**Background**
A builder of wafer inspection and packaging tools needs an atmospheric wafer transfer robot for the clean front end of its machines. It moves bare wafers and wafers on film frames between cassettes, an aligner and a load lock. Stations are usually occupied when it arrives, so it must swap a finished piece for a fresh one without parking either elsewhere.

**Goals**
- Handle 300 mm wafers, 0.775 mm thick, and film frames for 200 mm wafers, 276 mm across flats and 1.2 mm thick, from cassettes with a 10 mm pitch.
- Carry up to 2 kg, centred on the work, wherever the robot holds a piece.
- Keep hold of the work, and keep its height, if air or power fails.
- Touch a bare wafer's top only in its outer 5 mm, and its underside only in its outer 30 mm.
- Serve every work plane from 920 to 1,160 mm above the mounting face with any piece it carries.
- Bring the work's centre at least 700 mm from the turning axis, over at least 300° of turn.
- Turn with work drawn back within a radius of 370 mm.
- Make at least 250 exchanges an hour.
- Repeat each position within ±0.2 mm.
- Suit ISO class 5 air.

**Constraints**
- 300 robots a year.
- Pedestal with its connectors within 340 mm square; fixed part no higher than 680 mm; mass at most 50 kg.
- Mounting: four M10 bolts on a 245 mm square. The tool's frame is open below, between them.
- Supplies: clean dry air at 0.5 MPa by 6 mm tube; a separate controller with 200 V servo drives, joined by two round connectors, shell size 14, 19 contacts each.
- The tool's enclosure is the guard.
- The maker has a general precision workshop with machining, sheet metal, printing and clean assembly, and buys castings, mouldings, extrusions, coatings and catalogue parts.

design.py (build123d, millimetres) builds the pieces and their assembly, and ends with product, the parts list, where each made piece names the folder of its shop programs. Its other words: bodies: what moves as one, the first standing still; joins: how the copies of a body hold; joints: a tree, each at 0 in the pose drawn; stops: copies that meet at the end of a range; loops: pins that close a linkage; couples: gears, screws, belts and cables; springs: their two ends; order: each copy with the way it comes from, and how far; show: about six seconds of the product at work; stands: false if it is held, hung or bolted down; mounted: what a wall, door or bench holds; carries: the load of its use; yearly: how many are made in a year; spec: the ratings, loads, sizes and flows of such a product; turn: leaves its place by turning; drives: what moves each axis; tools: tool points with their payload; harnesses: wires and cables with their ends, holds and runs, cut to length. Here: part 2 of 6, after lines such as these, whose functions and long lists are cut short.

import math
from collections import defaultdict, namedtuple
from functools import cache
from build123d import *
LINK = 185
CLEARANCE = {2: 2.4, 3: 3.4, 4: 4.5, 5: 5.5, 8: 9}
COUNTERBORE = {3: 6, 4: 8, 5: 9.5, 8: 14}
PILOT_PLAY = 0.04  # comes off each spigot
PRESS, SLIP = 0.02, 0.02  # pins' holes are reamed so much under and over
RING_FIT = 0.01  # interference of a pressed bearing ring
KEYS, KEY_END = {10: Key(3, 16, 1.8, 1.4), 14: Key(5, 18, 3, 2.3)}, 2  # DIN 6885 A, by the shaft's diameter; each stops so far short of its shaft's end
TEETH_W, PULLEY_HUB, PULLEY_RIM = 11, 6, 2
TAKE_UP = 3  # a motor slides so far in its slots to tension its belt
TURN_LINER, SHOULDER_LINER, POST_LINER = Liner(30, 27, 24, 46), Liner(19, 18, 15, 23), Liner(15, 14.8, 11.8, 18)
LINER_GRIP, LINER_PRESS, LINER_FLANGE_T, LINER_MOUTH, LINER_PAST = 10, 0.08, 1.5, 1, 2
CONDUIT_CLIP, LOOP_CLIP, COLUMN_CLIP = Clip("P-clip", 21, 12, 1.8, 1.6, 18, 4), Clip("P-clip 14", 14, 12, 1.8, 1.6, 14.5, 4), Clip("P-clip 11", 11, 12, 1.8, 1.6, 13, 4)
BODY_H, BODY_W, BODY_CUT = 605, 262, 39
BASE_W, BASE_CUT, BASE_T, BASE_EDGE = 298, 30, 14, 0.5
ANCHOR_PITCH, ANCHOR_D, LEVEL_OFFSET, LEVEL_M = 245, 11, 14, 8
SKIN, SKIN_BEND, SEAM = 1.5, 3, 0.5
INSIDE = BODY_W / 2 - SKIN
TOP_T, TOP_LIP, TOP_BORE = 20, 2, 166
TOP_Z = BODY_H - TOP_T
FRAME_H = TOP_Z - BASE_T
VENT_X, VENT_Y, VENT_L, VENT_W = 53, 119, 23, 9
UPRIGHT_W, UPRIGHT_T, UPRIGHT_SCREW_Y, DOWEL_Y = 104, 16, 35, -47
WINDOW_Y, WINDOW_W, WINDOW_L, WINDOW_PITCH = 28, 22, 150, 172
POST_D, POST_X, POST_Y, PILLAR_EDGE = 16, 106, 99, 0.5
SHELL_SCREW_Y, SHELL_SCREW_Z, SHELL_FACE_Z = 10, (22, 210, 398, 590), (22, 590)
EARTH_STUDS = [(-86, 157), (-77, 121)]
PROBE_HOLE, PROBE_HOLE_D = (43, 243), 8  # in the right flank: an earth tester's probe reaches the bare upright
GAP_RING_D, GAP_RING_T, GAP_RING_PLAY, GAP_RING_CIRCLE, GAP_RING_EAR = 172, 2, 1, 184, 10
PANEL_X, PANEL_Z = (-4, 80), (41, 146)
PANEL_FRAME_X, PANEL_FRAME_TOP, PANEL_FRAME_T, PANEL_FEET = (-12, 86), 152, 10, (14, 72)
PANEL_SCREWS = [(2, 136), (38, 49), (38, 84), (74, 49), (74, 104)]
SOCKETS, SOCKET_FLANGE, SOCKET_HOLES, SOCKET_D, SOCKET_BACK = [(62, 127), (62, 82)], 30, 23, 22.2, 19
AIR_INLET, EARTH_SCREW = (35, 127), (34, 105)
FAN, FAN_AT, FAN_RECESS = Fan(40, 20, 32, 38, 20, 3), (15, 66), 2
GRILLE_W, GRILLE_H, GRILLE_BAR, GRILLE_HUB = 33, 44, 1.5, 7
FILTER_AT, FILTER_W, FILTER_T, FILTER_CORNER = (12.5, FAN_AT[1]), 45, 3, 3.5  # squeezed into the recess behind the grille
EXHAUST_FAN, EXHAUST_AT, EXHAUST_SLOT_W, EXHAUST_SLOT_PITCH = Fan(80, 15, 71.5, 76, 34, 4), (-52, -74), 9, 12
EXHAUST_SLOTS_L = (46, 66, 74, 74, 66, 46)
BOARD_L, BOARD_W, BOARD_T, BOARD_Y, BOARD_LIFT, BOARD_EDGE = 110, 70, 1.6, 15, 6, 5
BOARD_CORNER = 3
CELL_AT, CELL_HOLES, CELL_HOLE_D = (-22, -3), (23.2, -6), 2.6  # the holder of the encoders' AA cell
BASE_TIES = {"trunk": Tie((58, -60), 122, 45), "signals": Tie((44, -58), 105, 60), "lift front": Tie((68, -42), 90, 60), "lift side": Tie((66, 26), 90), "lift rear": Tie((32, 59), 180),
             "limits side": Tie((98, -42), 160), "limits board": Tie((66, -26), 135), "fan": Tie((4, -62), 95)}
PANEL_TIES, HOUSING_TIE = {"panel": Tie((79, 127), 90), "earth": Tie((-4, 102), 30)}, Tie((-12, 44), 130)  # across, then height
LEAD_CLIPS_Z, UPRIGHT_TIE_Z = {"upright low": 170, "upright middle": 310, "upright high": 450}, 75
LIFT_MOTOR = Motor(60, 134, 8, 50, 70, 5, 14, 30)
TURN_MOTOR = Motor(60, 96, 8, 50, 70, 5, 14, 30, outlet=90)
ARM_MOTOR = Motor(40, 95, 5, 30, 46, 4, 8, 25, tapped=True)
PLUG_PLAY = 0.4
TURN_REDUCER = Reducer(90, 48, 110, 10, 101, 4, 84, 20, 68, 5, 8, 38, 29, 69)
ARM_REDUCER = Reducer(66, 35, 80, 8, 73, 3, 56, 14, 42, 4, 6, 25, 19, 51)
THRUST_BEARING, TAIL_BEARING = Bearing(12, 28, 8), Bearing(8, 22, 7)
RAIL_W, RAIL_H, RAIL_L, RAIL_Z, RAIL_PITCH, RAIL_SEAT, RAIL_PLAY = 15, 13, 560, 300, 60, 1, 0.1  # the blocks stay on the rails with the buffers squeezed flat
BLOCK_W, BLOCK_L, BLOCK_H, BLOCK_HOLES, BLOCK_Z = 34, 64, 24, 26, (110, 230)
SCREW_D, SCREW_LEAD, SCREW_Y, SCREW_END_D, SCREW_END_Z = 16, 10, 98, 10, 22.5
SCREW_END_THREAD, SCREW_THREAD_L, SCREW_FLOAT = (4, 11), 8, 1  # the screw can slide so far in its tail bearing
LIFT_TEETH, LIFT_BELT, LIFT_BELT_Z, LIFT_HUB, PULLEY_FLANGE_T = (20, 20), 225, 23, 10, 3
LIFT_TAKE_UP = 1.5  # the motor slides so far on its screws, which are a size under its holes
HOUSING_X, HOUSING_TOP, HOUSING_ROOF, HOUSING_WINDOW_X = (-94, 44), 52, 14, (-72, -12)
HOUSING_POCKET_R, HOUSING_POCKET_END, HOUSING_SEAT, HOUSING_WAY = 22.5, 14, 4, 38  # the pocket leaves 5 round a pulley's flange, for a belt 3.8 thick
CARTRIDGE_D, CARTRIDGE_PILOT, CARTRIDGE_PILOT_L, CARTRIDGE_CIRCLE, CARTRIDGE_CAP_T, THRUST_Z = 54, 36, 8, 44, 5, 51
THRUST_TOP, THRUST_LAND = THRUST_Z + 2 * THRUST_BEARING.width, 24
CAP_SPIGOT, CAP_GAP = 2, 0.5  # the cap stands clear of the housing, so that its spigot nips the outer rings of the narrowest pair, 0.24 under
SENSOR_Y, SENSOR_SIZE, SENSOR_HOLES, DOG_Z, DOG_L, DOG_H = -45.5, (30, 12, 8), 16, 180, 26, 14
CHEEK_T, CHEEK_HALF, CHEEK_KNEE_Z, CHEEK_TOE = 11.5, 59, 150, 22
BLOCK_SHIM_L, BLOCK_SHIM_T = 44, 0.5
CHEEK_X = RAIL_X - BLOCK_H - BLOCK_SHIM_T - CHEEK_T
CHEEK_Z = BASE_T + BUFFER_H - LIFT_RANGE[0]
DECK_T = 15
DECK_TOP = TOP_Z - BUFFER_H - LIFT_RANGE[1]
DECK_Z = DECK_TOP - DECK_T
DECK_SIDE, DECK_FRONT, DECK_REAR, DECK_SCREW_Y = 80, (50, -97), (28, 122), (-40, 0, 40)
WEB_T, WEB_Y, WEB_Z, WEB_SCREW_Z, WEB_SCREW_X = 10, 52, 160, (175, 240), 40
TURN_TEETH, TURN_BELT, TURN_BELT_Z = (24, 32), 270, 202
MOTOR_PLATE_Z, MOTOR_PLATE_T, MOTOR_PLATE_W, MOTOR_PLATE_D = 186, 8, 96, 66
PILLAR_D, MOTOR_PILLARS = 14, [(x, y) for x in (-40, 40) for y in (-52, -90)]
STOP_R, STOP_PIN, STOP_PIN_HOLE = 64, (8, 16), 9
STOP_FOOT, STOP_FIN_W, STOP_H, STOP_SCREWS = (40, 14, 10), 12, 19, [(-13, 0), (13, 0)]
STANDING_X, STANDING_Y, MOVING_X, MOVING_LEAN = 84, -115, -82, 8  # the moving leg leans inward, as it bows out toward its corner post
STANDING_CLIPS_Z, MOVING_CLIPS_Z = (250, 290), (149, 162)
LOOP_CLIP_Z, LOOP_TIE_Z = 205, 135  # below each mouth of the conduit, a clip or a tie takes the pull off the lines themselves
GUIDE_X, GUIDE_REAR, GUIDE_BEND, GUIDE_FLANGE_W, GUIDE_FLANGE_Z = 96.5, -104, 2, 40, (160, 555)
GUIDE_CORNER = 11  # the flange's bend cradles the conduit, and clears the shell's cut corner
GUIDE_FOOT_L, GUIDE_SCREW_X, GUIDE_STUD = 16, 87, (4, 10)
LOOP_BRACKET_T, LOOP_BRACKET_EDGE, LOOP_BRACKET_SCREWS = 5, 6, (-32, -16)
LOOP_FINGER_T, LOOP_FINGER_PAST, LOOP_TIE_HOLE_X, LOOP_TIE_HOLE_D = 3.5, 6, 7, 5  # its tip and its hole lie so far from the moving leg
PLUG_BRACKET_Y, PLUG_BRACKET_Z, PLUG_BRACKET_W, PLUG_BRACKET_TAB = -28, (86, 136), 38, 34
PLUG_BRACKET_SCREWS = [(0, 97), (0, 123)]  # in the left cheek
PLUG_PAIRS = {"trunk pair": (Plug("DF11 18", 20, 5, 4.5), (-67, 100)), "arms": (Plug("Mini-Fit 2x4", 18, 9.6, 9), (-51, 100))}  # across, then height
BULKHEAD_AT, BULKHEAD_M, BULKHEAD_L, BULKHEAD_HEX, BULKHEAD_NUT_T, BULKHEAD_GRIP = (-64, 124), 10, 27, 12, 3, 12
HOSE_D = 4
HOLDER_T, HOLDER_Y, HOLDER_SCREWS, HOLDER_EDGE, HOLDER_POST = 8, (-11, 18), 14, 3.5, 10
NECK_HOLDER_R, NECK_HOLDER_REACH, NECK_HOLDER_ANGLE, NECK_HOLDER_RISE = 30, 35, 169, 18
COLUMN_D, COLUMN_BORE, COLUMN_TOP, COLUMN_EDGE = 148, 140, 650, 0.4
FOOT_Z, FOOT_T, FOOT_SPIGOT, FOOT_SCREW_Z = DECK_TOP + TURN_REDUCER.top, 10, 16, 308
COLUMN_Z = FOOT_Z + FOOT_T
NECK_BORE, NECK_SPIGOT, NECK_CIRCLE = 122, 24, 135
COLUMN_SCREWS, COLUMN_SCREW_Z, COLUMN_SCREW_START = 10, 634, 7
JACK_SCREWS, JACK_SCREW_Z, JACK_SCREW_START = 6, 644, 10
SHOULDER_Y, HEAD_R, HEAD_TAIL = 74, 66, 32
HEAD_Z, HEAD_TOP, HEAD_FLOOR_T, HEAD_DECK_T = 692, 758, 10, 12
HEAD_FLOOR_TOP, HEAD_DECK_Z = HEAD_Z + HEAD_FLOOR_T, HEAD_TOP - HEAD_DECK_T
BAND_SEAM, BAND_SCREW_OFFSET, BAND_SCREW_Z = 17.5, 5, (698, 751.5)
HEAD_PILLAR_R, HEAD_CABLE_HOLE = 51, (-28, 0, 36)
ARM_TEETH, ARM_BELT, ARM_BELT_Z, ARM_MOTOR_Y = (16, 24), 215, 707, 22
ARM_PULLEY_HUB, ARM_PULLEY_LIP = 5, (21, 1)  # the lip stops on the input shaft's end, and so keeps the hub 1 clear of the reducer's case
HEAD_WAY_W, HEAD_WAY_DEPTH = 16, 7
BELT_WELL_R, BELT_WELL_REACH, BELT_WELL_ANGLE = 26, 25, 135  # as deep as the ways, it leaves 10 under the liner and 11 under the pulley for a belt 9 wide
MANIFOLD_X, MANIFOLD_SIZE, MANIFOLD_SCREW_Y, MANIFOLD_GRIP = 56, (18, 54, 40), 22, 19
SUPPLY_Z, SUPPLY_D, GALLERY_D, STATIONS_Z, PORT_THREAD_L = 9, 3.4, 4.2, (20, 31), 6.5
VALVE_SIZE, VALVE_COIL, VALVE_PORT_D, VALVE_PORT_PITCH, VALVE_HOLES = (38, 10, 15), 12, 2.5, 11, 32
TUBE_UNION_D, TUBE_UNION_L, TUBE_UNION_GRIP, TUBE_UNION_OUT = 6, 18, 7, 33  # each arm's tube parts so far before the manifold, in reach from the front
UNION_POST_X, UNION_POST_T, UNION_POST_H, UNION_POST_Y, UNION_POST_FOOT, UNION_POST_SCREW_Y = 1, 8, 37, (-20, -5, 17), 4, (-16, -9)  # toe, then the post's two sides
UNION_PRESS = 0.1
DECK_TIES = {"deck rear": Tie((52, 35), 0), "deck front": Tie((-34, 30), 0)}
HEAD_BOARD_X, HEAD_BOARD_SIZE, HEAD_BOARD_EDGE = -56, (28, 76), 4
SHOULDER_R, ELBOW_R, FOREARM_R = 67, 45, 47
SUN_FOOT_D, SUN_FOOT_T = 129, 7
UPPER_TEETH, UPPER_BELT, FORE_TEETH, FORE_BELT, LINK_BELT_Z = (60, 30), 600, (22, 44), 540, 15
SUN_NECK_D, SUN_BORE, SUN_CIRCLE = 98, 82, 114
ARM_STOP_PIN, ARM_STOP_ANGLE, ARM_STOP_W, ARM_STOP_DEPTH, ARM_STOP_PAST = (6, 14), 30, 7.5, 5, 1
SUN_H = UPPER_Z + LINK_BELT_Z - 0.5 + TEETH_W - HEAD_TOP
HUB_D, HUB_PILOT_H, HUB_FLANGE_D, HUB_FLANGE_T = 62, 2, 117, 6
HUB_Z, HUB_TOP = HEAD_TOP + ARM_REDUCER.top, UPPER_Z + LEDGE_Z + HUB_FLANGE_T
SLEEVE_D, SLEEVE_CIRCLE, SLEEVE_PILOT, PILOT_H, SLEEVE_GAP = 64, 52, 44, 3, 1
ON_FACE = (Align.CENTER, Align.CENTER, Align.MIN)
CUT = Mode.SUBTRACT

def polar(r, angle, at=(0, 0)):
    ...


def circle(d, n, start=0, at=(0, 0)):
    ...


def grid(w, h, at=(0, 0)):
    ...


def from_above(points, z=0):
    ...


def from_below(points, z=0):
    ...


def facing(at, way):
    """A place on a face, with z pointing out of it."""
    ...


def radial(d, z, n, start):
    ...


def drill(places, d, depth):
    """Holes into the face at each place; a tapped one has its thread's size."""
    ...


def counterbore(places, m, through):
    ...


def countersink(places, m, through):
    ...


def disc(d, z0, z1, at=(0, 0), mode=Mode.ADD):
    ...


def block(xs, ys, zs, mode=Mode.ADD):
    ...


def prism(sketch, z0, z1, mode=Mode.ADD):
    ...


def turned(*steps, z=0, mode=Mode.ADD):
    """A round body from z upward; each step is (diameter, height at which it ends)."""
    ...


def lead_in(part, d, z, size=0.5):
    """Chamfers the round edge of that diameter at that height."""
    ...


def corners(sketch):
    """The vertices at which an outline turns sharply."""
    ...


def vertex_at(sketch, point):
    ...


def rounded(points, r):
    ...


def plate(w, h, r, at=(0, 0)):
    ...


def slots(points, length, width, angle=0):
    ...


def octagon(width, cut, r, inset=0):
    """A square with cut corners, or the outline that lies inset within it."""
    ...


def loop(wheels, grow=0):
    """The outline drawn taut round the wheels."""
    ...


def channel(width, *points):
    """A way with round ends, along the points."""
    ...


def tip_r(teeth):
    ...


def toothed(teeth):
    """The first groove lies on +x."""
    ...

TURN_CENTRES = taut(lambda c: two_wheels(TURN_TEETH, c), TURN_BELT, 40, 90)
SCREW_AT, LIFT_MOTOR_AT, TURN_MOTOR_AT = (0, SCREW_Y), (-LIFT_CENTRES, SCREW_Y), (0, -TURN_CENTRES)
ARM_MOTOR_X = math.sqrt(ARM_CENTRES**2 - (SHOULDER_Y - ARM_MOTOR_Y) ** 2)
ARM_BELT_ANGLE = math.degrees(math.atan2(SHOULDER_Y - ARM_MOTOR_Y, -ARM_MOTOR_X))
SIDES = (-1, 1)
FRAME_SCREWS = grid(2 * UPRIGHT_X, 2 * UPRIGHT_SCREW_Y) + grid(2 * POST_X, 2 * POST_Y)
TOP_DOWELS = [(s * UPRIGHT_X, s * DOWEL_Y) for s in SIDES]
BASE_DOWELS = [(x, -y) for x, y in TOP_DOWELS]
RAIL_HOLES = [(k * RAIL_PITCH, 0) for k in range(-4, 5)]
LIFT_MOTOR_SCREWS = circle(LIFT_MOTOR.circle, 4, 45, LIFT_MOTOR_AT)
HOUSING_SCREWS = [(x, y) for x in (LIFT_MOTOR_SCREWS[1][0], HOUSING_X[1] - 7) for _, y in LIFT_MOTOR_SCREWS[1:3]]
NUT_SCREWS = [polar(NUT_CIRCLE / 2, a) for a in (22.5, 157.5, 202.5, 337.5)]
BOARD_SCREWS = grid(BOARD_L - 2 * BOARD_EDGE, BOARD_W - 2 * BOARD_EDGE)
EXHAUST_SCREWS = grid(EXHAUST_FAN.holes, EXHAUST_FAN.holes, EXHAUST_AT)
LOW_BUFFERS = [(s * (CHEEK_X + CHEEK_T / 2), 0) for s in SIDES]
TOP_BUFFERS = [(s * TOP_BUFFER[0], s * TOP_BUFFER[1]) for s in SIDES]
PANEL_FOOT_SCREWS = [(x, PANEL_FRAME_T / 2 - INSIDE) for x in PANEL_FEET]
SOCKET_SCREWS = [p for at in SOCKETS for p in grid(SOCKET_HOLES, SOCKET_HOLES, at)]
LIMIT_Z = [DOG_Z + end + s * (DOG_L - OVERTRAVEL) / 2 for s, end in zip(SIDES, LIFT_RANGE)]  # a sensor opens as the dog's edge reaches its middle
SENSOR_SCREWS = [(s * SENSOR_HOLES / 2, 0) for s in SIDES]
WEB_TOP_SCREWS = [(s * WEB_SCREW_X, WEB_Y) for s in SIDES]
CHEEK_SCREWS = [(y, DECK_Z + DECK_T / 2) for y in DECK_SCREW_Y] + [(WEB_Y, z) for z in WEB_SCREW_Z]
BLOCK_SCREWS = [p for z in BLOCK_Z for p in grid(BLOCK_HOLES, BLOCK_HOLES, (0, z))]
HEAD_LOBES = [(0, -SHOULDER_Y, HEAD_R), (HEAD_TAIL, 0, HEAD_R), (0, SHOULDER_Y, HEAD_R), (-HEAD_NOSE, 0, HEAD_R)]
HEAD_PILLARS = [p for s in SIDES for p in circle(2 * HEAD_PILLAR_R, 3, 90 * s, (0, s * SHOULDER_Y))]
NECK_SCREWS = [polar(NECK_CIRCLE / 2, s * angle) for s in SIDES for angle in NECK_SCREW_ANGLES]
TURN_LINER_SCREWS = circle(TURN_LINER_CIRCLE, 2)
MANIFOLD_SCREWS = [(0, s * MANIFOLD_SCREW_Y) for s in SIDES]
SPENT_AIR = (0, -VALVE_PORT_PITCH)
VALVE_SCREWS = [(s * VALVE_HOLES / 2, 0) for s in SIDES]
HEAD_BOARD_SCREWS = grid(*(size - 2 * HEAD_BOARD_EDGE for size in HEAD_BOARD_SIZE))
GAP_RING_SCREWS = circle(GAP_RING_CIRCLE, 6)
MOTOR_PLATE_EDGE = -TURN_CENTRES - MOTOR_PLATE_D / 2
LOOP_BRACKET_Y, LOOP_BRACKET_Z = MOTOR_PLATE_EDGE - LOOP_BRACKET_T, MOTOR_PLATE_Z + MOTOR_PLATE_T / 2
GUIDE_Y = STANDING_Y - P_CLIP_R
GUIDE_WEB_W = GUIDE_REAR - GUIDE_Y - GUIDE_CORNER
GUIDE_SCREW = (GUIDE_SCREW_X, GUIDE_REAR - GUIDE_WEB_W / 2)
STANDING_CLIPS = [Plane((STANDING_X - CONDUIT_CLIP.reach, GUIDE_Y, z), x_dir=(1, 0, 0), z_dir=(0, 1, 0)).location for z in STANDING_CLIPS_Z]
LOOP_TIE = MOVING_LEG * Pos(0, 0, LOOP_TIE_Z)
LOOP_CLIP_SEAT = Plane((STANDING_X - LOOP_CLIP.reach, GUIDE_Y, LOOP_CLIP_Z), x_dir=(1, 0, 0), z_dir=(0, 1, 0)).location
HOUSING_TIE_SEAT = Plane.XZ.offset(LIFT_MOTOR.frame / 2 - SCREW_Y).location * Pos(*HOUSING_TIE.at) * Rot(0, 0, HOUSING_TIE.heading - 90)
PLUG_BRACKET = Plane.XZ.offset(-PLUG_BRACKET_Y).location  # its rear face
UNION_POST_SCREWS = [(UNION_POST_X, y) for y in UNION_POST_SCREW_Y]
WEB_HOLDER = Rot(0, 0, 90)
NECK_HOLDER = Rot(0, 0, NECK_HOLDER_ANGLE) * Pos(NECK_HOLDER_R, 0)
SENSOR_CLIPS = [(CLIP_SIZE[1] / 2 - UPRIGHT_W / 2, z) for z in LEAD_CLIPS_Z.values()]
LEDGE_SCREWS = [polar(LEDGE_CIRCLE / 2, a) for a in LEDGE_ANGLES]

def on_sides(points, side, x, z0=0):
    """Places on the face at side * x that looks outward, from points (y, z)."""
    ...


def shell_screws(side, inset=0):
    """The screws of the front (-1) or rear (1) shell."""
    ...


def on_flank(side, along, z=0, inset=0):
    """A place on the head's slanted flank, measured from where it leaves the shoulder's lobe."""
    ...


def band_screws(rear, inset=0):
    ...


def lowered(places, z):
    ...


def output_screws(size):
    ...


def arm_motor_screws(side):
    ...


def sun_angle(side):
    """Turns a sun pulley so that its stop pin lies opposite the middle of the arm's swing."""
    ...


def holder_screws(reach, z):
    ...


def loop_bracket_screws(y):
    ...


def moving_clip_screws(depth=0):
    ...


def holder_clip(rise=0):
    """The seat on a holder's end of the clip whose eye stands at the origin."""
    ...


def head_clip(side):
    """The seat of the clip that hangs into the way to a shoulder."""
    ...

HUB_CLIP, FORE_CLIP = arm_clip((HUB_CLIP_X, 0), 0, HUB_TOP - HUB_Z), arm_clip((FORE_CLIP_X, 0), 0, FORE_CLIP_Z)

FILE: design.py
# ======================================================================== pedestal


@cache
def make_base_plate():
    with BuildPart() as p:
        prism(octagon(BASE_W, BASE_CUT, 6), 0, BASE_T)
        chamfer(p.edges().group_by(Axis.Z)[-1], BASE_EDGE)
        anchors = grid(ANCHOR_PITCH, ANCHOR_PITCH)  # M10 bolts into the tool's frame
        drill(from_above(anchors, BASE_T), ANCHOR_D, BASE_T)
        levellers = [(x + s * math.copysign(LEVEL_OFFSET, x), y - s * math.copysign(LEVEL_OFFSET, y)) for x, y in anchors for s in SIDES]
        drill(from_above(levellers, BASE_T), LEVEL_M, BASE_T)
        # seats of frame, lift drive, panel, buffers, board, loop guide and tie mounts
        counterbore(from_below(FRAME_SCREWS), 8, BASE_T)
        counterbore(from_below(HOUSING_SCREWS), 5, BASE_T)
        counterbore(from_below(PANEL_FOOT_SCREWS), 4, BASE_T)
        drill(from_above(BASE_DOWELS, BASE_T), 5 - PRESS, BASE_T)
        drill(from_above(LOW_BUFFERS, BASE_T), 4, 11)
        drill(from_above([(x, y + BOARD_Y) for x, y in BOARD_SCREWS] + [GUIDE_SCREW] + [tie.at for tie in BASE_TIES.values()], BASE_T), 3, 9)
        for k, length in enumerate(EXHAUST_SLOTS_L):  # the exhaust leaves under the tool's frame, far below the wafer
            y = EXHAUST_AT[1] + (k - (len(EXHAUST_SLOTS_L) - 1) / 2) * EXHAUST_SLOT_PITCH
            prism(slots([(EXHAUST_AT[0], y)], length, EXHAUST_SLOT_W), 0, BASE_T, CUT)
        drill(from_above(EXHAUST_SCREWS, BASE_T), EXHAUST_FAN.screw, BASE_T)
    return p.part


@cache
def make_top_plate():
    with BuildPart() as p:
        prism(octagon(BODY_W, BODY_CUT, SKIN_BEND + SKIN, SKIN), 0, TOP_T - TOP_LIP)
        prism(octagon(BODY_W, BODY_CUT, SKIN_BEND + SKIN), TOP_T - TOP_LIP, TOP_T)
        disc(TOP_BORE, 0, TOP_T, mode=CUT)
        prism(slots(grid(2 * VENT_X, 2 * VENT_Y), VENT_L, VENT_W), 0, TOP_T, CUT)
        counterbore(from_above(FRAME_SCREWS, TOP_T), 8, TOP_T)
        drill(from_above(TOP_DOWELS, TOP_T), 5 + SLIP, TOP_T)
        drill(lowered([at for s in SIDES for at in shell_screws(s, SKIN) if at.position.Z > TOP_Z], TOP_Z), 3, 9)
        # seat of the tail bearing, in which the ball screw floats
        drill(from_below([SCREW_AT]), TAIL_BEARING.outside - RING_FIT, TAIL_BEARING.width)
        drill(from_below([SCREW_AT]), TAIL_BEARING.outside - 4, TAIL_BEARING.width + 2)
        drill(from_below(TOP_BUFFERS), 4, 11)
        drill(from_below(GAP_RING_SCREWS + [GUIDE_SCREW]), 3, 9)  # for gap ring and loop guide
    return p.part


@cache
def make_gap_ring():
    """Narrows the gap round the column from below, which keeps small things out and speeds the fan's inward draught"""
    with BuildPart() as p:
        with BuildSketch() as s:
            Circle(GAP_RING_D / 2)
            with PolarLocations(GAP_RING_CIRCLE / 2 - GAP_RING_EAR / 2, len(GAP_RING_SCREWS)):
                SlotCenterToCenter(GAP_RING_EAR, GAP_RING_EAR)
            fillet(corners(s), 3)
        extrude(amount=GAP_RING_T)
        disc(COLUMN_D + 2 * GAP_RING_PLAY, 0, GAP_RING_T, mode=CUT)
        drill(from_below(GAP_RING_SCREWS), CLEARANCE[3], GAP_RING_T)
    return p.part


@cache
def make_upright():
    """Carries one rail in a machined seat, and the seam of the shells"""
    inner = -UPRIGHT_T / 2
    inward = lambda points, x: [facing((x, y, z - BASE_T), (-1, 0, 0)) for y, z in points]
    with BuildPart() as p:
        Box(UPRIGHT_T, UPRIGHT_W, FRAME_H, align=ON_FACE)
        block((inner, inner + RAIL_SEAT), (-(RAIL_W + RAIL_PLAY) / 2, (RAIL_W + RAIL_PLAY) / 2), (0, FRAME_H), CUT)
        with BuildSketch(Plane.YZ), Locations((0, FRAME_H / 2)), GridLocations(2 * WINDOW_Y, WINDOW_PITCH, 2, 3):
            SlotOverall(WINDOW_L, WINDOW_W, rotation=90)
        extrude(amount=UPRIGHT_T, both=True, mode=CUT)
        ends = lambda points: from_above(points, FRAME_H) + from_below(points)
        drill(ends([(0, s * UPRIGHT_SCREW_Y) for s in SIDES]), 8, 20)
        drill(from_above([(0, DOWEL_Y)], FRAME_H), 5 - PRESS, 11)
        drill(from_below([(0, -DOWEL_Y)]), 5 + SLIP, 11)
        drill(inward([(0, RAIL_Z + z) for z, _ in RAIL_HOLES], inner + RAIL_SEAT), 4, 11)
        drill(inward([(SENSOR_Y, z + dz) for z in LIMIT_Z for dz, _ in SENSOR_SCREWS] + SENSOR_CLIPS + [(SENSOR_Y, UPRIGHT_TIE_Z)], inner), 3, 8)
        drill(on_sides([(s * SHELL_SCREW_Y, z) for s in SIDES for z in SHELL_SCREW_Z if z < TOP_Z], 1, -inner, BASE_T), 3, 9)
    return p.part


def pillar(d, length, m, depth):
    with BuildPart() as p:
        turned((d, length))
        chamfer(p.edges().filter_by(GeomType.CIRCLE), PILLAR_EDGE)
        drill(from_above([(0, 0)], length) + from_below([(0, 0)]), m, depth)
    return p.part


@cache
def make_corner_post():
    return pillar(POST_D, FRAME_H, 8, 20)


def shell(side):
    bottom, top = BASE_T + SEAM, BODY_H - TOP_LIP - SEAM
    with BuildPart() as p:
        prism(octagon(BODY_W, BODY_CUT, SKIN_BEND + SKIN), bottom, top)
        prism(octagon(BODY_W, BODY_CUT, SKIN_BEND + SKIN, SKIN), bottom, top, CUT)
        block((-BODY_W, BODY_W), (side * SEAM / 2, -side * BODY_W), (0, BODY_H), CUT)
        drill(shell_screws(side), CLEARANCE[3], SKIN)
        if side < 0:
            with BuildSketch(Plane.XZ.offset(INSIDE)):
                add(panel_outline(SEAM / 2))
                with Locations(*EARTH_STUDS):
                    Circle(CLEARANCE[3] / 2)
            extrude(amount=SKIN, mode=CUT)
        else:
            drill(on_sides([PROBE_HOLE], 1, BODY_W / 2), PROBE_HOLE_D, SKIN)
    return p.part


@cache
def make_front_shell():
    return shell(-1)


@cache
def make_rear_shell():
    return shell(1)


def panel_outline(grow=0):
    return plate(PANEL_X[1] - PANEL_X[0] + 2 * grow, PANEL_Z[1] - PANEL_Z[0] + 2 * grow, 2 + grow, (sum(PANEL_X) / 2, sum(PANEL_Z) / 2))


@cache
def make_connector_panel():
    with BuildPart() as p:
        prism(panel_outline(), 0, SKIN)
        with BuildSketch(), Locations(FAN_AT):
            Rectangle(GRILLE_W, GRILLE_H)
            Circle(GRILLE_HUB / 2, mode=CUT)
            for angle in range(0, 180, 45):
                Rectangle(2 * GRILLE_H, GRILLE_BAR, rotation=angle, mode=CUT)
        extrude(amount=SKIN, mode=CUT)
        drill(from_above(SOCKETS, SKIN), SOCKET_BACK + 1, SKIN)
        drill(from_above(PANEL_SCREWS + SOCKET_SCREWS, SKIN), CLEARANCE[3], SKIN)
        drill(from_above([EARTH_SCREW], SKIN), CLEARANCE[4], SKIN)
        drill(from_above([AIR_INLET], SKIN), 10.5, SKIN)
    return p.part


@cache
def make_panel_frame():
    """Stands on the base, so that the shell comes off with the cables left on"""
    t = PANEL_FRAME_T
    with BuildPart() as p:
        block(PANEL_FRAME_X, (BASE_T, PANEL_FRAME_TOP), (-t, 0))
        fillet(p.edges().filter_by(Axis.Z).group_by(Axis.Y)[-1], 5)
        prism(plate(FILTER_W, FILTER_W, FILTER_CORNER, FILTER_AT), -FAN_RECESS, 0, CUT)  # with the shell off, the filter pulls out past the panel's edge
        drill(from_above([FAN_AT]), FAN.bore, t)
        drill(from_above(SOCKETS), SOCKET_BACK + 1, t)
        drill(from_above(PANEL_SCREWS + SOCKET_SCREWS + grid(FAN.holes, FAN.holes, FAN_AT) + [(0, SHELL_FACE_Z[0])]), 3, t)
        drill(from_below([tie.at for tie in PANEL_TIES.values()], -t), 3, 8)
        drill(from_above([EARTH_SCREW]), 4, t)
        drill(from_above([AIR_INLET]), 10, t)
        drill([facing((x, BASE_T, -t / 2), (0, -1, 0)) for x in PANEL_FEET], 4, 10)
    return p.part


def bare_board(size, holes):
    with BuildPart() as p:
        prism(plate(*size, BOARD_CORNER), 0, BOARD_T)
        drill(from_above(holes, BOARD_T), 3.2, BOARD_T)
    return p.part


@cache
def make_interface_board():
    """Feeds fans, valves and sensors, and holds the encoders' cell"""
    with BuildPart() as p:
        add(bare_board((BOARD_L, BOARD_W), BOARD_SCREWS))
        drill(from_below([(CELL_AT[0] + s * CELL_HOLES[0], CELL_AT[1] + s * CELL_HOLES[1]) for s in SIDES]), CELL_HOLE_D, BOARD_T)
    return p.part


def folded_edge(leg, web, r):
    """A right-angled bend in section, with its inside corner at the origin: the leg runs to -x and the web to +y."""
    with BuildSketch() as s:
        Polygon((0, 0), (-leg, 0), (-leg, -SKIN), (SKIN, -SKIN), (SKIN, web), (0, web), align=None)
        fillet(vertex_at(s, (0, 0)), r)
        fillet(vertex_at(s, (SKIN, -SKIN)), r + SKIN)
    return s.sketch


@cache
def make_loop_guide():
    """Stands between base and top plate; the cable loop's standing leg rolls up its corner"""
    low, high = BASE_T + SKIN, TOP_Z - SKIN
    with BuildPart() as p:
        block((GUIDE_X, GUIDE_X + SKIN), (GUIDE_Y + GUIDE_CORNER, GUIDE_REAR), (low + GUIDE_BEND, high - GUIDE_BEND))
        prism(Pos(GUIDE_X, GUIDE_Y) * folded_edge(GUIDE_FLANGE_W, GUIDE_REAR - GUIDE_Y, GUIDE_CORNER), *GUIDE_FLANGE_Z)
        for z, way in ((low, -1), (high, 1)):
            end = Plane((GUIDE_X, GUIDE_SCREW[1], z), x_dir=(1, 0, 0), z_dir=(0, way, 0))
            extrude(end * folded_edge(GUIDE_FOOT_L, GUIDE_FOOT_L, GUIDE_BEND), GUIDE_WEB_W / 2, both=True)
        drill(from_above([GUIDE_SCREW], low) + from_below([GUIDE_SCREW], high), CLEARANCE[3], SKIN)
        drill(STANDING_CLIPS + [LOOP_CLIP_SEAT], GUIDE_STUD[0], SKIN)  # for self-clinching studs
    return p.part


# ======================================================================== lift and carriage


@cache
def make_lift_housing():
    """Carries motor and screw, with the belt in a pocket underneath; with the motor lifted out, the belt is changed through the window at the back."""
    h, front = HOUSING_TOP - BASE_T, SCREW_Y - LIFT_MOTOR.frame / 2
    roof = h - HOUSING_ROOF
    with BuildPart() as p:
        block(HOUSING_X, (front, INSIDE), (0, h))
        chamfer(p.edges().filter_by(Axis.Z), 3)
        prism(loop([(*LIFT_MOTOR_AT, HOUSING_POCKET_R), (HOUSING_POCKET_END, SCREW_Y, HOUSING_POCKET_R)]), 0, roof, CUT)
        block(HOUSING_WINDOW_X, (SCREW_Y, INSIDE), (0, roof), CUT)
        prism(slots([LIFT_MOTOR_AT], LIFT_MOTOR.pilot + LIFT_TAKE_UP, LIFT_MOTOR.pilot), h - HOUSING_SEAT, h, CUT)  # the motor's pilot slides in it
        drill(from_above([LIFT_MOTOR_AT], h), HOUSING_WAY, HOUSING_ROOF)
        drill(from_above([SCREW_AT], h), CARTRIDGE_PILOT, HOUSING_ROOF)
        drill(from_above(LIFT_MOTOR_SCREWS, h), 4, HOUSING_ROOF)
        drill(from_above(circle(CARTRIDGE_CIRCLE, 4, 45, SCREW_AT), h), 4, HOUSING_ROOF)
        drill(from_below(HOUSING_SCREWS), 5, 11)
        drill([facing((0, INSIDE, SHELL_FACE_Z[0] - BASE_T), (0, 1, 0))], 3, INSIDE - SCREW_Y - HOUSING_POCKET_R + 1)
        drill(lowered([HOUSING_TIE_SEAT], BASE_T), 3, 9)
    return p.part


@cache
def make_screw_housing():
    """Holds the ball screw's pair of angular contact bearings; z = 0 is its flange."""
    top, seat = THRUST_TOP + CAP_SPIGOT - CAP_GAP - HOUSING_TOP, THRUST_Z - HOUSING_TOP
    with BuildPart() as p:
        turned((CARTRIDGE_PILOT - PILOT_PLAY, 0), (CARTRIDGE_D, top), z=-CARTRIDGE_PILOT_L)
        turned((THRUST_LAND, seat), (THRUST_BEARING.outside, top), z=-CARTRIDGE_PILOT_L, mode=CUT)
        lead_in(p, CARTRIDGE_PILOT, -CARTRIDGE_PILOT_L)
        lead_in(p, THRUST_BEARING.outside, top)
        drill(from_above(circle(CARTRIDGE_CIRCLE, 4, 45), top), CLEARANCE[4], top)
    return p.part


@cache
def make_bearing_cap():
    """Its spigot bears on the outer rings at z = 0; the four screws clamp cap, rings and housing in one stack."""
    top = CAP_SPIGOT + CARTRIDGE_CAP_T
    with BuildPart() as p:
        turned((THRUST_BEARING.outside - PILOT_PLAY, CAP_SPIGOT), (CARTRIDGE_D, top))
        disc(THRUST_LAND, 0, top, mode=CUT)
        lead_in(p, THRUST_BEARING.outside, 0, 0.3)
        drill(from_above(circle(CARTRIDGE_CIRCLE, 4, 45), top), CLEARANCE[4], CARTRIDGE_CAP_T)
    return p.part


def hub_d(teeth):
    return round(2 * (tip_r(teeth) + PULLEY_RIM))


def set_screw_z(hub):
    return -min(hub, PULLEY_HUB) / 2


def pulley(teeth, bore, hub=PULLEY_HUB, set_screw=True, lip=None):
    """Teeth above z = 0 and the hub below; the hub is the belt's flange, and its set screw bears on a key or a flat."""
    steps = [(bore, TEETH_W - lip[1]), (lip[0], TEETH_W)] if lip else [(bore, TEETH_W)]
    with BuildPart() as p:
        disc(hub_d(teeth), -hub, 0)
        prism(toothed(teeth), 0, TEETH_W)
        turned(*steps, z=-hub, mode=CUT)
        if key := KEYS.get(bore):
            block((0, bore / 2 + key.hub_depth), (-key.width / 2, key.width / 2), (-hub, TEETH_W), CUT)
        if set_screw:
            drill([facing((hub_d(teeth) / 2, 0, set_screw_z(hub)), (1, 0, 0))], 3, hub_d(teeth) / 2)
    return p.part


@cache
def make_lift_motor_pulley():
    """Its teeth go down into the belt with the motor; at the peak of 3.8 N m its key bears with 21 MPa."""
    return pulley(LIFT_TEETH[0], LIFT_MOTOR.shaft, LIFT_HUB)


@cache
def make_screw_pulley():
    """Drawn against the screw's shoulder by its flange; at the peak of 3.8 N m its key bears with 49 MPa."""
    return pulley(LIFT_TEETH[1], SCREW_END_D, LIFT_HUB, set_screw=False)


@cache
def make_pulley_flange():
    """Holds the screw's pulley on its shaft, and the belt on that pulley."""
    with BuildPart() as p:
        turned((hub_d(LIFT_TEETH[1]), PULLEY_FLANGE_T))
        countersink(from_above([(0, 0)], PULLEY_FLANGE_T), SCREW_END_THREAD[0], PULLEY_FLANGE_T)
    return p.part


@cache
def make_turn_motor_pulley():
    return pulley(TURN_TEETH[0], TURN_MOTOR.shaft)


@cache
def make_turn_pulley():
    return pulley(TURN_TEETH[1], TURN_REDUCER.input)


@cache
def make_arm_motor_pulley():
    return pulley(ARM_TEETH[0], ARM_MOTOR.shaft)


@cache
def make_arm_pulley():
    return pulley(ARM_TEETH[1], ARM_REDUCER.input, ARM_PULLEY_HUB, lip=ARM_PULLEY_LIP)


@cache
def make_carriage_deck():
    half = [DECK_FRONT, (CHEEK_X, -DECK_SIDE), (CHEEK_X, DECK_SIDE), DECK_REAR]
    with BuildPart() as p:
        prism(rounded(half + [(-x, y) for x, y in reversed(half)], 6), 0, DECK_T)
        disc(TURN_REDUCER.body + PILOT_PLAY, 0, DECK_T, mode=CUT)
        drill(from_above(circle(TURN_REDUCER.circle, 8, 22.5), DECK_T), 4, DECK_T)
        drill(from_above([SCREW_AT], DECK_T), SCREW_D + 4, DECK_T)
        drill(from_above([(x, y + SCREW_Y) for x, y in NUT_SCREWS] + [(x, STOP_R) for x, _ in STOP_SCREWS], DECK_T), 5, DECK_T)
        counterbore(from_above(MOTOR_PILLARS + WEB_TOP_SCREWS, DECK_T), 5, DECK_T)
        drill([at for s in SIDES for at in on_sides([(y, DECK_T / 2) for y in DECK_SCREW_Y], s, CHEEK_X)], 5, 13)
    return p.part

def cheek(side):
    """Joins the deck to two guide blocks; x = 0 is its inner face."""
    half = [(CHEEK_TOE, CHEEK_Z), (CHEEK_HALF, CHEEK_KNEE_Z), (CHEEK_HALF, DECK_TOP)]
    with BuildPart() as p:
        with BuildSketch(Plane.YZ):
            Polygon(*[(y, z - CHEEK_Z) for y, z in half + [(-y, z) for y, z in reversed(half)]], align=None)
            with Locations((0, sum(BLOCK_Z) / 2 - CHEEK_Z)):
                RectangleRounded(56, 50, 10, mode=CUT)
        extrude(amount=CHEEK_T, dir=(side, 0, 0))
        counterbore(on_sides(CHEEK_SCREWS, side, CHEEK_T, CHEEK_Z), 5, CHEEK_T)
        counterbore(on_sides(BLOCK_SCREWS, -side, 0, CHEEK_Z), 4, CHEEK_T)
        if side > 0:
            drill(on_sides([(SENSOR_Y, DOG_Z + dz) for dz, _ in SENSOR_SCREWS], side, CHEEK_T, CHEEK_Z), 3, 9)
        else:
            drill(on_sides(PLUG_BRACKET_SCREWS, -side, 0, CHEEK_Z), 3, 9)
    return p.part


@cache
def make_left_cheek():
    return cheek(-1)


@cache
def make_right_cheek():
    return cheek(1)


@cache
def make_block_shim():
    """Picked on assembly, from 0.2 to 0.8 thick, to fill the gap between a cheek and a guide block, so that the guides run unforced."""
    with BuildPart() as p:
        prism(plate(BLOCK_SHIM_L, BLOCK_W, 2), 0, BLOCK_SHIM_T)
        drill(from_below(grid(BLOCK_HOLES, BLOCK_HOLES)), CLEARANCE[4], BLOCK_SHIM_T)
    return p.part


@cache
def make_carriage_web():
    h = DECK_Z - WEB_Z
    with BuildPart() as p:
        Box(2 * CHEEK_X, WEB_T, h, align=ON_FACE)
        with BuildSketch(Plane.XZ), Locations((0, h / 2)):
            RectangleRounded(110, 55, 15)
        extrude(amount=WEB_T, both=True, mode=CUT)
        drill([at for s in SIDES for at in on_sides([(0, z) for z in WEB_SCREW_Z], s, CHEEK_X, WEB_Z)], 5, 13)
        drill(from_above([(x, 0) for x, _ in WEB_TOP_SCREWS], h), 5, 14)
        drill([WEB_HOLDER * at for at in holder_screws(0, 0)], 3, 8)
    return p.part


@cache
def make_motor_plate():
    t = MOTOR_PLATE_T
    with BuildPart() as p:
        prism(plate(MOTOR_PLATE_W, MOTOR_PLATE_D, 6), 0, t)
        disc(TURN_MOTOR.pilot, 0, t, mode=CUT)
        drill(from_above(circle(TURN_MOTOR.circle, 4, 45), t), 5, t)
        prism(slots([(x, y + TURN_CENTRES) for x, y in MOTOR_PILLARS], CLEARANCE[5] + TAKE_UP, CLEARANCE[5], 90), 0, t, CUT)
        drill(lowered(loop_bracket_screws(-MOTOR_PLATE_D / 2), MOTOR_PLATE_Z), 3, 7)
    return p.part


@cache
def make_motor_pillar():
    return pillar(PILLAR_D, DECK_Z - MOTOR_PLATE_Z - MOTOR_PLATE_T, 5, 14)


@cache
def make_loop_bracket():
    """Hangs on the motor plate's edge, and holds the loop's moving leg; below the conduit the lines are tied to its finger."""
    e, tie = LOOP_BRACKET_EDGE, LOOP_TIE.position.X
    tip, left, right = tie - LOOP_FINGER_PAST, MOVING_X + CONDUIT_CLIP.reach - e, LOOP_BRACKET_SCREWS[1] + e
    low, knee, top = LOOP_TIE_Z - e, LOOP_TIE_Z + e, LOOP_BRACKET_Z + e
    with BuildPart() as p:
        with BuildSketch(Plane.XZ.offset(-MOTOR_PLATE_EDGE)):
            add(rounded([(tip, low), (right, low), (right, top), (left + 2 * e, top), (left, MOVING_CLIPS_Z[1]), (left, knee), (tip, knee)], e / 2))
        extrude(amount=LOOP_BRACKET_T)
        block((tip, left), (LOOP_BRACKET_Y, MOTOR_PLATE_EDGE - LOOP_FINGER_T), (low, top), CUT)
        drill(loop_bracket_screws(LOOP_BRACKET_Y), CLEARANCE[3], LOOP_BRACKET_T)
        drill(moving_clip_screws(CONDUIT_CLIP.ear), 4, LOOP_BRACKET_T)
        drill([facing((tie + LOOP_TIE_HOLE_X, LOOP_BRACKET_Y, LOOP_TIE_Z), (0, -1, 0))], LOOP_TIE_HOLE_D, LOOP_BRACKET_T)
    return p.part


def plug_cutouts():
    """The plug bracket's openings, across and up."""
    with BuildSketch() as s:
        for plug, at in PLUG_PAIRS.values():
            with Locations(at):
                Rectangle(plug.width + PLUG_PLAY, plug.length + PLUG_PLAY)
        with Locations(BULKHEAD_AT):
            Circle((BULKHEAD_M + PLUG_PLAY) / 2)
    return s.sketch


@cache
def make_plug_bracket():
    """Here the column's harness parts from the pedestal's, whose two housings snap into its windows"""
    with BuildPart() as p:
        prism(Pos(SKIN - CHEEK_X, PLUG_BRACKET_Y) * Rot(0, 0, -90) * folded_edge(PLUG_BRACKET_TAB, PLUG_BRACKET_W, GUIDE_BEND), *PLUG_BRACKET_Z)
        extrude(PLUG_BRACKET * plug_cutouts(), SKIN, mode=CUT)
        drill(on_sides(PLUG_BRACKET_SCREWS, 1, SKIN - CHEEK_X), CLEARANCE[3], SKIN)
    return p.part


def line_holder(reach, rise=0):
    """Carries a lined clip on its end. Between two holders the column's four lines twist with the turn."""
    seat = holder_clip(rise)
    end, root, (near, far) = seat.position.X, reach + HOLDER_EDGE, HOLDER_Y
    with BuildPart() as p:
        prism(rounded([(end, near), (root, near), (root, -near), (end + HOLDER_POST, far), (end, far)], 2), -HOLDER_T, rise)
        if rise:
            block((end + HOLDER_POST, root), HOLDER_Y, (0, rise), CUT)
        drill(holder_screws(reach, -HOLDER_T), CLEARANCE[3], HOLDER_T)
        drill([seat], COLUMN_CLIP.screw, HOLDER_POST)
    return p.part


@cache
def make_web_holder():
    return line_holder(WEB_Y)


@cache
def make_neck_holder():
    return line_holder(NECK_HOLDER_REACH, NECK_HOLDER_RISE)


@cache
def make_turn_stop():
    """Its fin meets the root of the pin under the column, one degree past each end of the turn."""
    length, w, h = STOP_FOOT
    with BuildPart() as p:
        prism(plate(length, w, 1.5), 0, h)
        block((-STOP_FIN_W / 2, STOP_FIN_W / 2), (-w / 2, w / 2), (h, STOP_H))
        counterbore(from_above(STOP_SCREWS, h), 5, h)
    return p.part


@cache
def make_limit_dog():
    with BuildPart() as p:
        prism(plate(DOG_L, 10, 1.5), 0, DOG_H)
        counterbore(from_above(SENSOR_SCREWS, DOG_H), 3, DOG_H)
    return p.part


# ======================================================================== column and head


@cache
def make_column_foot():
    """Sits on the turning reducer's output"""
    top = FOOT_T + FOOT_SPIGOT
    with BuildPart() as p:
        turned((TURN_REDUCER.output + 8, 0), (COLUMN_D, FOOT_T), (COLUMN_BORE - PILOT_PLAY, top), z=-PILOT_H)
        turned((TURN_REDUCER.output, 0), (TURN_LINER.seat, FOOT_T), (NECK_BORE, top), z=-PILOT_H, mode=CUT)
        lead_in(p, COLUMN_BORE, top, 1)
        drill(from_above(output_screws(TURN_REDUCER), FOOT_T), CLEARANCE[5], FOOT_T)
        drill(from_above(TURN_LINER_SCREWS, FOOT_T), 3, FOOT_T)
        drill(from_below([(0, -STOP_R)]), STOP_PIN[0] - PRESS, STOP_PIN_HOLE)
        drill(radial(COLUMN_BORE, FOOT_SCREW_Z - FOOT_Z, COLUMN_SCREWS, COLUMN_SCREW_START), 4, 10)
    return p.part


def liner(size, length, screws=()):
    """Pressed in as far as its flange, at z = 0; both mouths are rounded for the lines"""
    with BuildPart() as p:
        turned((size.outside, -LINER_GRIP), (size.seat + LINER_PRESS, 0), (size.flange, LINER_FLANGE_T), z=-length)
        disc(size.bore, -length, LINER_FLANGE_T, mode=CUT)
        fillet(p.edges().filter_by(GeomType.CIRCLE).group_by(SortBy.RADIUS)[0], LINER_MOUTH)
        if screws:
            drill(from_below(screws), CLEARANCE[3], LINER_FLANGE_T)
    return p.part


@cache
def make_turn_liner():
    """Turns with the column, inside the reducer's fast input shaft."""
    return liner(TURN_LINER, FOOT_T + TURN_REDUCER.top + TURN_REDUCER.input_l + LINER_PAST, TURN_LINER_SCREWS)


@cache
def make_column():
    h = COLUMN_TOP - COLUMN_Z
    with BuildPart() as p:
        turned((COLUMN_D, h))
        disc(COLUMN_BORE, 0, h, mode=CUT)
        chamfer(p.edges().filter_by(GeomType.CIRCLE), COLUMN_EDGE)
        for z in (FOOT_SCREW_Z, COLUMN_SCREW_Z):
            countersink(radial(COLUMN_D, z - COLUMN_Z, COLUMN_SCREWS, COLUMN_SCREW_START), 4, 6)
        drill(radial(COLUMN_D, JACK_SCREW_Z - COLUMN_Z, JACK_SCREWS, JACK_SCREW_START), 4, 6)
    return p.part


@cache
def make_neck():
    h = HEAD_Z - COLUMN_TOP
    with BuildPart() as p:
        turned((COLUMN_BORE - PILOT_PLAY, 0), (COLUMN_D, h), z=-NECK_SPIGOT)
        disc(NECK_BORE, -NECK_SPIGOT, h, mode=CUT)
        lead_in(p, COLUMN_BORE, -NECK_SPIGOT, 1)
        drill(radial(COLUMN_BORE, COLUMN_SCREW_Z - COLUMN_TOP, COLUMN_SCREWS, COLUMN_SCREW_START), 4, 10)
        drill(from_above(NECK_SCREWS, h), 4, 14)
        drill([NECK_HOLDER * at for at in holder_screws(NECK_HOLDER_REACH, -NECK_SPIGOT)], 3, 8)
    return p.part


@cache
def make_head_floor():
    t = HEAD_FLOOR_T
    with BuildPart() as p:
        prism(loop(HEAD_LOBES, -SKIN), 0, t)
        drill(lowered([at for rear in (False, True) for at in band_screws(rear, SKIN) if at.position.Z < HEAD_FLOOR_TOP], HEAD_Z), 3, 9)
        # seats of neck, pillars, motors, manifold, board, union post and clips
        counterbore(from_above(NECK_SCREWS, t), 4, t)
        counterbore(from_below(HEAD_PILLARS), 5, t)
        drill(from_above([HEAD_CABLE_HOLE[:2]], t), HEAD_CABLE_HOLE[2], t)
        drill(from_above([(MANIFOLD_X, y) for _, y in MANIFOLD_SCREWS] + [(HEAD_BOARD_X + x, y) for x, y in HEAD_BOARD_SCREWS], t), 3, 8)
        drill(from_above(UNION_POST_SCREWS, t) + [head_clip(s) for s in SIDES], 3, 8)
        drill(from_above([(MANIFOLD_X, SPENT_AIR[1])], t), GALLERY_D, t)  # spent air goes down the column to the fans
        for s in SIDES:  # each motor slides along its belt, and is clamped from inside the head with the bands off
            prism(slots([(ARM_MOTOR_X, s * ARM_MOTOR_Y)], ARM_MOTOR.pilot + TAKE_UP, ARM_MOTOR.pilot, s * ARM_BELT_ANGLE), 0, t, CUT)
            prism(slots(arm_motor_screws(s), CLEARANCE[4] + TAKE_UP, CLEARANCE[4], s * ARM_BELT_ANGLE), 0, t, CUT)
        for s in SIDES:  # a way for the lines to each hollow shoulder, and there a well through which the belt is changed
            shoulder = (0, s * SHOULDER_Y)
            prism(channel(HEAD_WAY_W, HEAD_CABLE_HOLE[:2], shoulder), t - HEAD_WAY_DEPTH, t, CUT)
            prism(channel(2 * BELT_WELL_R, shoulder, polar(BELT_WELL_REACH, s * BELT_WELL_ANGLE, shoulder)), t - HEAD_WAY_DEPTH, t, CUT)
    return p.part


@cache
def make_head_deck():
    t = HEAD_DECK_T
    with BuildPart() as p:
        prism(loop(HEAD_LOBES, -SKIN), 0, t)
        drill(lowered([at for rear in (False, True) for at in band_screws(rear, SKIN) if at.position.Z > HEAD_DECK_Z], HEAD_DECK_Z), 3, 9)
        # seats of pillars, tie mounts, reducers and sun pulleys
        counterbore(from_above(HEAD_PILLARS, t), 5, t)
        drill(from_below([tie.at for tie in DECK_TIES.values()]), 3, 8)
        for s in SIDES:
            shoulder = (0, s * SHOULDER_Y)
            drill(from_above([shoulder], t), ARM_REDUCER.body + PILOT_PLAY, t)
            drill(from_above(circle(ARM_REDUCER.circle, 8, 22.5, shoulder), t), 3, t)
            drill(from_above(circle(SUN_CIRCLE, 6, sun_angle(s), shoulder), t), 4, t)
    return p.part


@cache
def make_head_pillar():
    return pillar(PILLAR_D, HEAD_DECK_Z - HEAD_FLOOR_TOP, 5, 14)


def on_manifold(side, z, *ports):
    """Places on the manifold's front (-1) or rear (1), so many pitches from its middle."""
    return [Plane((side * MANIFOLD_SIZE[0] / 2, k * VALVE_PORT_PITCH, z), x_dir=(0, 1, 0), z_dir=(side, 0, 0)).location for k in ports]


@cache
def make_manifold():
    """Carries both grippers' valves on its rear face"""
    t, _, h = MANIFOLD_SIZE
    with BuildPart() as p:
        Box(*MANIFOLD_SIZE, align=ON_FACE)
        fillet(p.edges().filter_by(Axis.Z), 1.5)
        # the supply runs through from inlet to pressure switch, and up a gallery that is plugged on top
        drill(on_manifold(-1, SUPPLY_Z, 0), SUPPLY_D, t)
        drill(from_above([(0, 0)], h), GALLERY_D, h - SUPPLY_Z)
        drill(on_manifold(-1, SUPPLY_Z, 0) + on_manifold(1, SUPPLY_Z, 0) + from_above([(0, 0)], h), 5, PORT_THREAD_L)
        drill(from_below([SPENT_AIR]), GALLERY_D, STATIONS_Z[-1] + VALVE_PORT_D / 2 + 0.25)
        for z in STATIONS_Z:  # three ports in a row: exhaust, supply, cylinder
            drill(on_manifold(1, z, -1, 0), VALVE_PORT_D, t / 2)
            drill(on_manifold(1, z, 1), VALVE_PORT_D, t)
            drill(on_manifold(-1, z, 1), 3, PORT_THREAD_L)
            drill([seat * at for seat in on_manifold(1, z, 0) for at in from_above(VALVE_SCREWS)], 2, PORT_THREAD_L)
        drill(from_above(MANIFOLD_SCREWS, h), CLEARANCE[3], h)
        drill(from_above(MANIFOLD_SCREWS, h), COUNTERBORE[3], h - MANIFOLD_GRIP)
    return p.part


@cache
def make_union_post():
    """Stands between the arms' belts; it leads the supply tube past them, and both arms' tube unions are pressed into it"""
    (toe, near, far), t, foot = UNION_POST_Y, UNION_POST_T, UNION_POST_FOOT
    with BuildPart() as p:
        with BuildSketch(Plane.YZ.offset(UNION_POST_X - t / 2)):
            add(rounded([(toe, 0), (far, 0), (far, UNION_POST_H), (near, UNION_POST_H), (near, foot), (toe, foot)], 1.2))
        extrude(amount=t)
        drill(on_sides([(0, SUPPLY_Z)], 1, UNION_POST_X + t / 2), CLEARANCE[HOSE_D], t)
        drill(on_sides([(VALVE_PORT_PITCH, z) for z in STATIONS_Z], 1, UNION_POST_X + t / 2), TUBE_UNION_D - UNION_PRESS, t)
        drill(from_below(UNION_POST_SCREWS), CLEARANCE[3], UNION_POST_FOOT)
    return p.part


@cache
def make_head_board():
    """Shares the trunk out to the arms' encoders, valves and sensors"""
    return bare_board(HEAD_BOARD_SIZE, HEAD_BOARD_SCREWS)


def band(rear):
    h = HEAD_TOP - HEAD_Z
    along = BAND_SEAM + (SEAM if rear else -SEAM) / 2
    edge = lambda s, inset: tuple(on_flank(s, along, inset=inset).position)[:2]
    with BuildSketch() as tail:
        Polygon(edge(-1, 10), edge(-1, -60), edge(1, -60), edge(1, 10), align=None)
    with BuildPart() as p:
        prism(loop(HEAD_LOBES), 0, h)
        prism(loop(HEAD_LOBES, -SKIN), 0, h, CUT)
        prism(tail.sketch, 0, h, Mode.INTERSECT if rear else CUT)
        drill(lowered(band_screws(rear), HEAD_Z), CLEARANCE[3], 2 * SKIN)
    return p.part


@cache
def make_front_band():
    return band(False)


@cache
def make_rear_band():
    return band(True)


# ======================================================================== arms

UPPER_OUTLINE = [(0, 0, SHOULDER_R), (LINK, 0, ELBOW_R)]
FORE_OUTLINE = [(0, 0, FOREARM_R), (LINK, 0, FOREARM_R)]


@cache
def make_shoulder_sun():
    """Stands still on the head; the first belt walks round it. Only its foot is seen."""
    shoulder = SUN_H - TEETH_W
    with BuildPart() as p:
        turned((SUN_FOOT_D, SUN_FOOT_T), (SUN_NECK_D, shoulder))
        prism(toothed(UPPER_TEETH[0]), shoulder, SUN_H)
        turned((ARM_REDUCER.flange + PILOT_PLAY, ARM_REDUCER.flange_t), (SUN_BORE, SUN_H), mode=CUT)
        counterbore(from_above(circle(SUN_CIRCLE, 6), SUN_FOOT_T), 4, SUN_FOOT_T)
        drill(from_above([polar(SUN_CIRCLE / 2, ARM_STOP_ANGLE)], SUN_FOOT_T), ARM_STOP_PIN[0] - PRESS, SUN_FOOT_T)  # for the arm's stop pin
    return p.part


@cache
def make_shoulder_hub():
    """Takes the reducer's torque over the sun pulley to the upper arm"""
    top = HUB_TOP - HUB_Z
    with BuildPart() as p:
        turned((HUB_D, top - HUB_FLANGE_T), (HUB_FLANGE_D - PILOT_PLAY, top), z=-HUB_PILOT_H)
        turned((ARM_REDUCER.output, 0), (SHOULDER_LINER.seat, top), z=-HUB_PILOT_H, mode=CUT)
        lead_in(p, SHOULDER_LINER.seat, top)
        drill(from_above(output_screws(ARM_REDUCER), top), CLEARANCE[4], top)
        drill(from_above(LEDGE_SCREWS, top), CLEARANCE[4], HUB_FLANGE_T)
        drill([HUB_CLIP], 3, HUB_FLANGE_T)
    return p.part


@cache
def make_shoulder_liner():
    """Turns with the upper arm, inside the reducer's fast input shaft."""
    return liner(SHOULDER_LINER, HUB_TOP - HEAD_TOP + ARM_REDUCER.input_l + LINER_PAST)
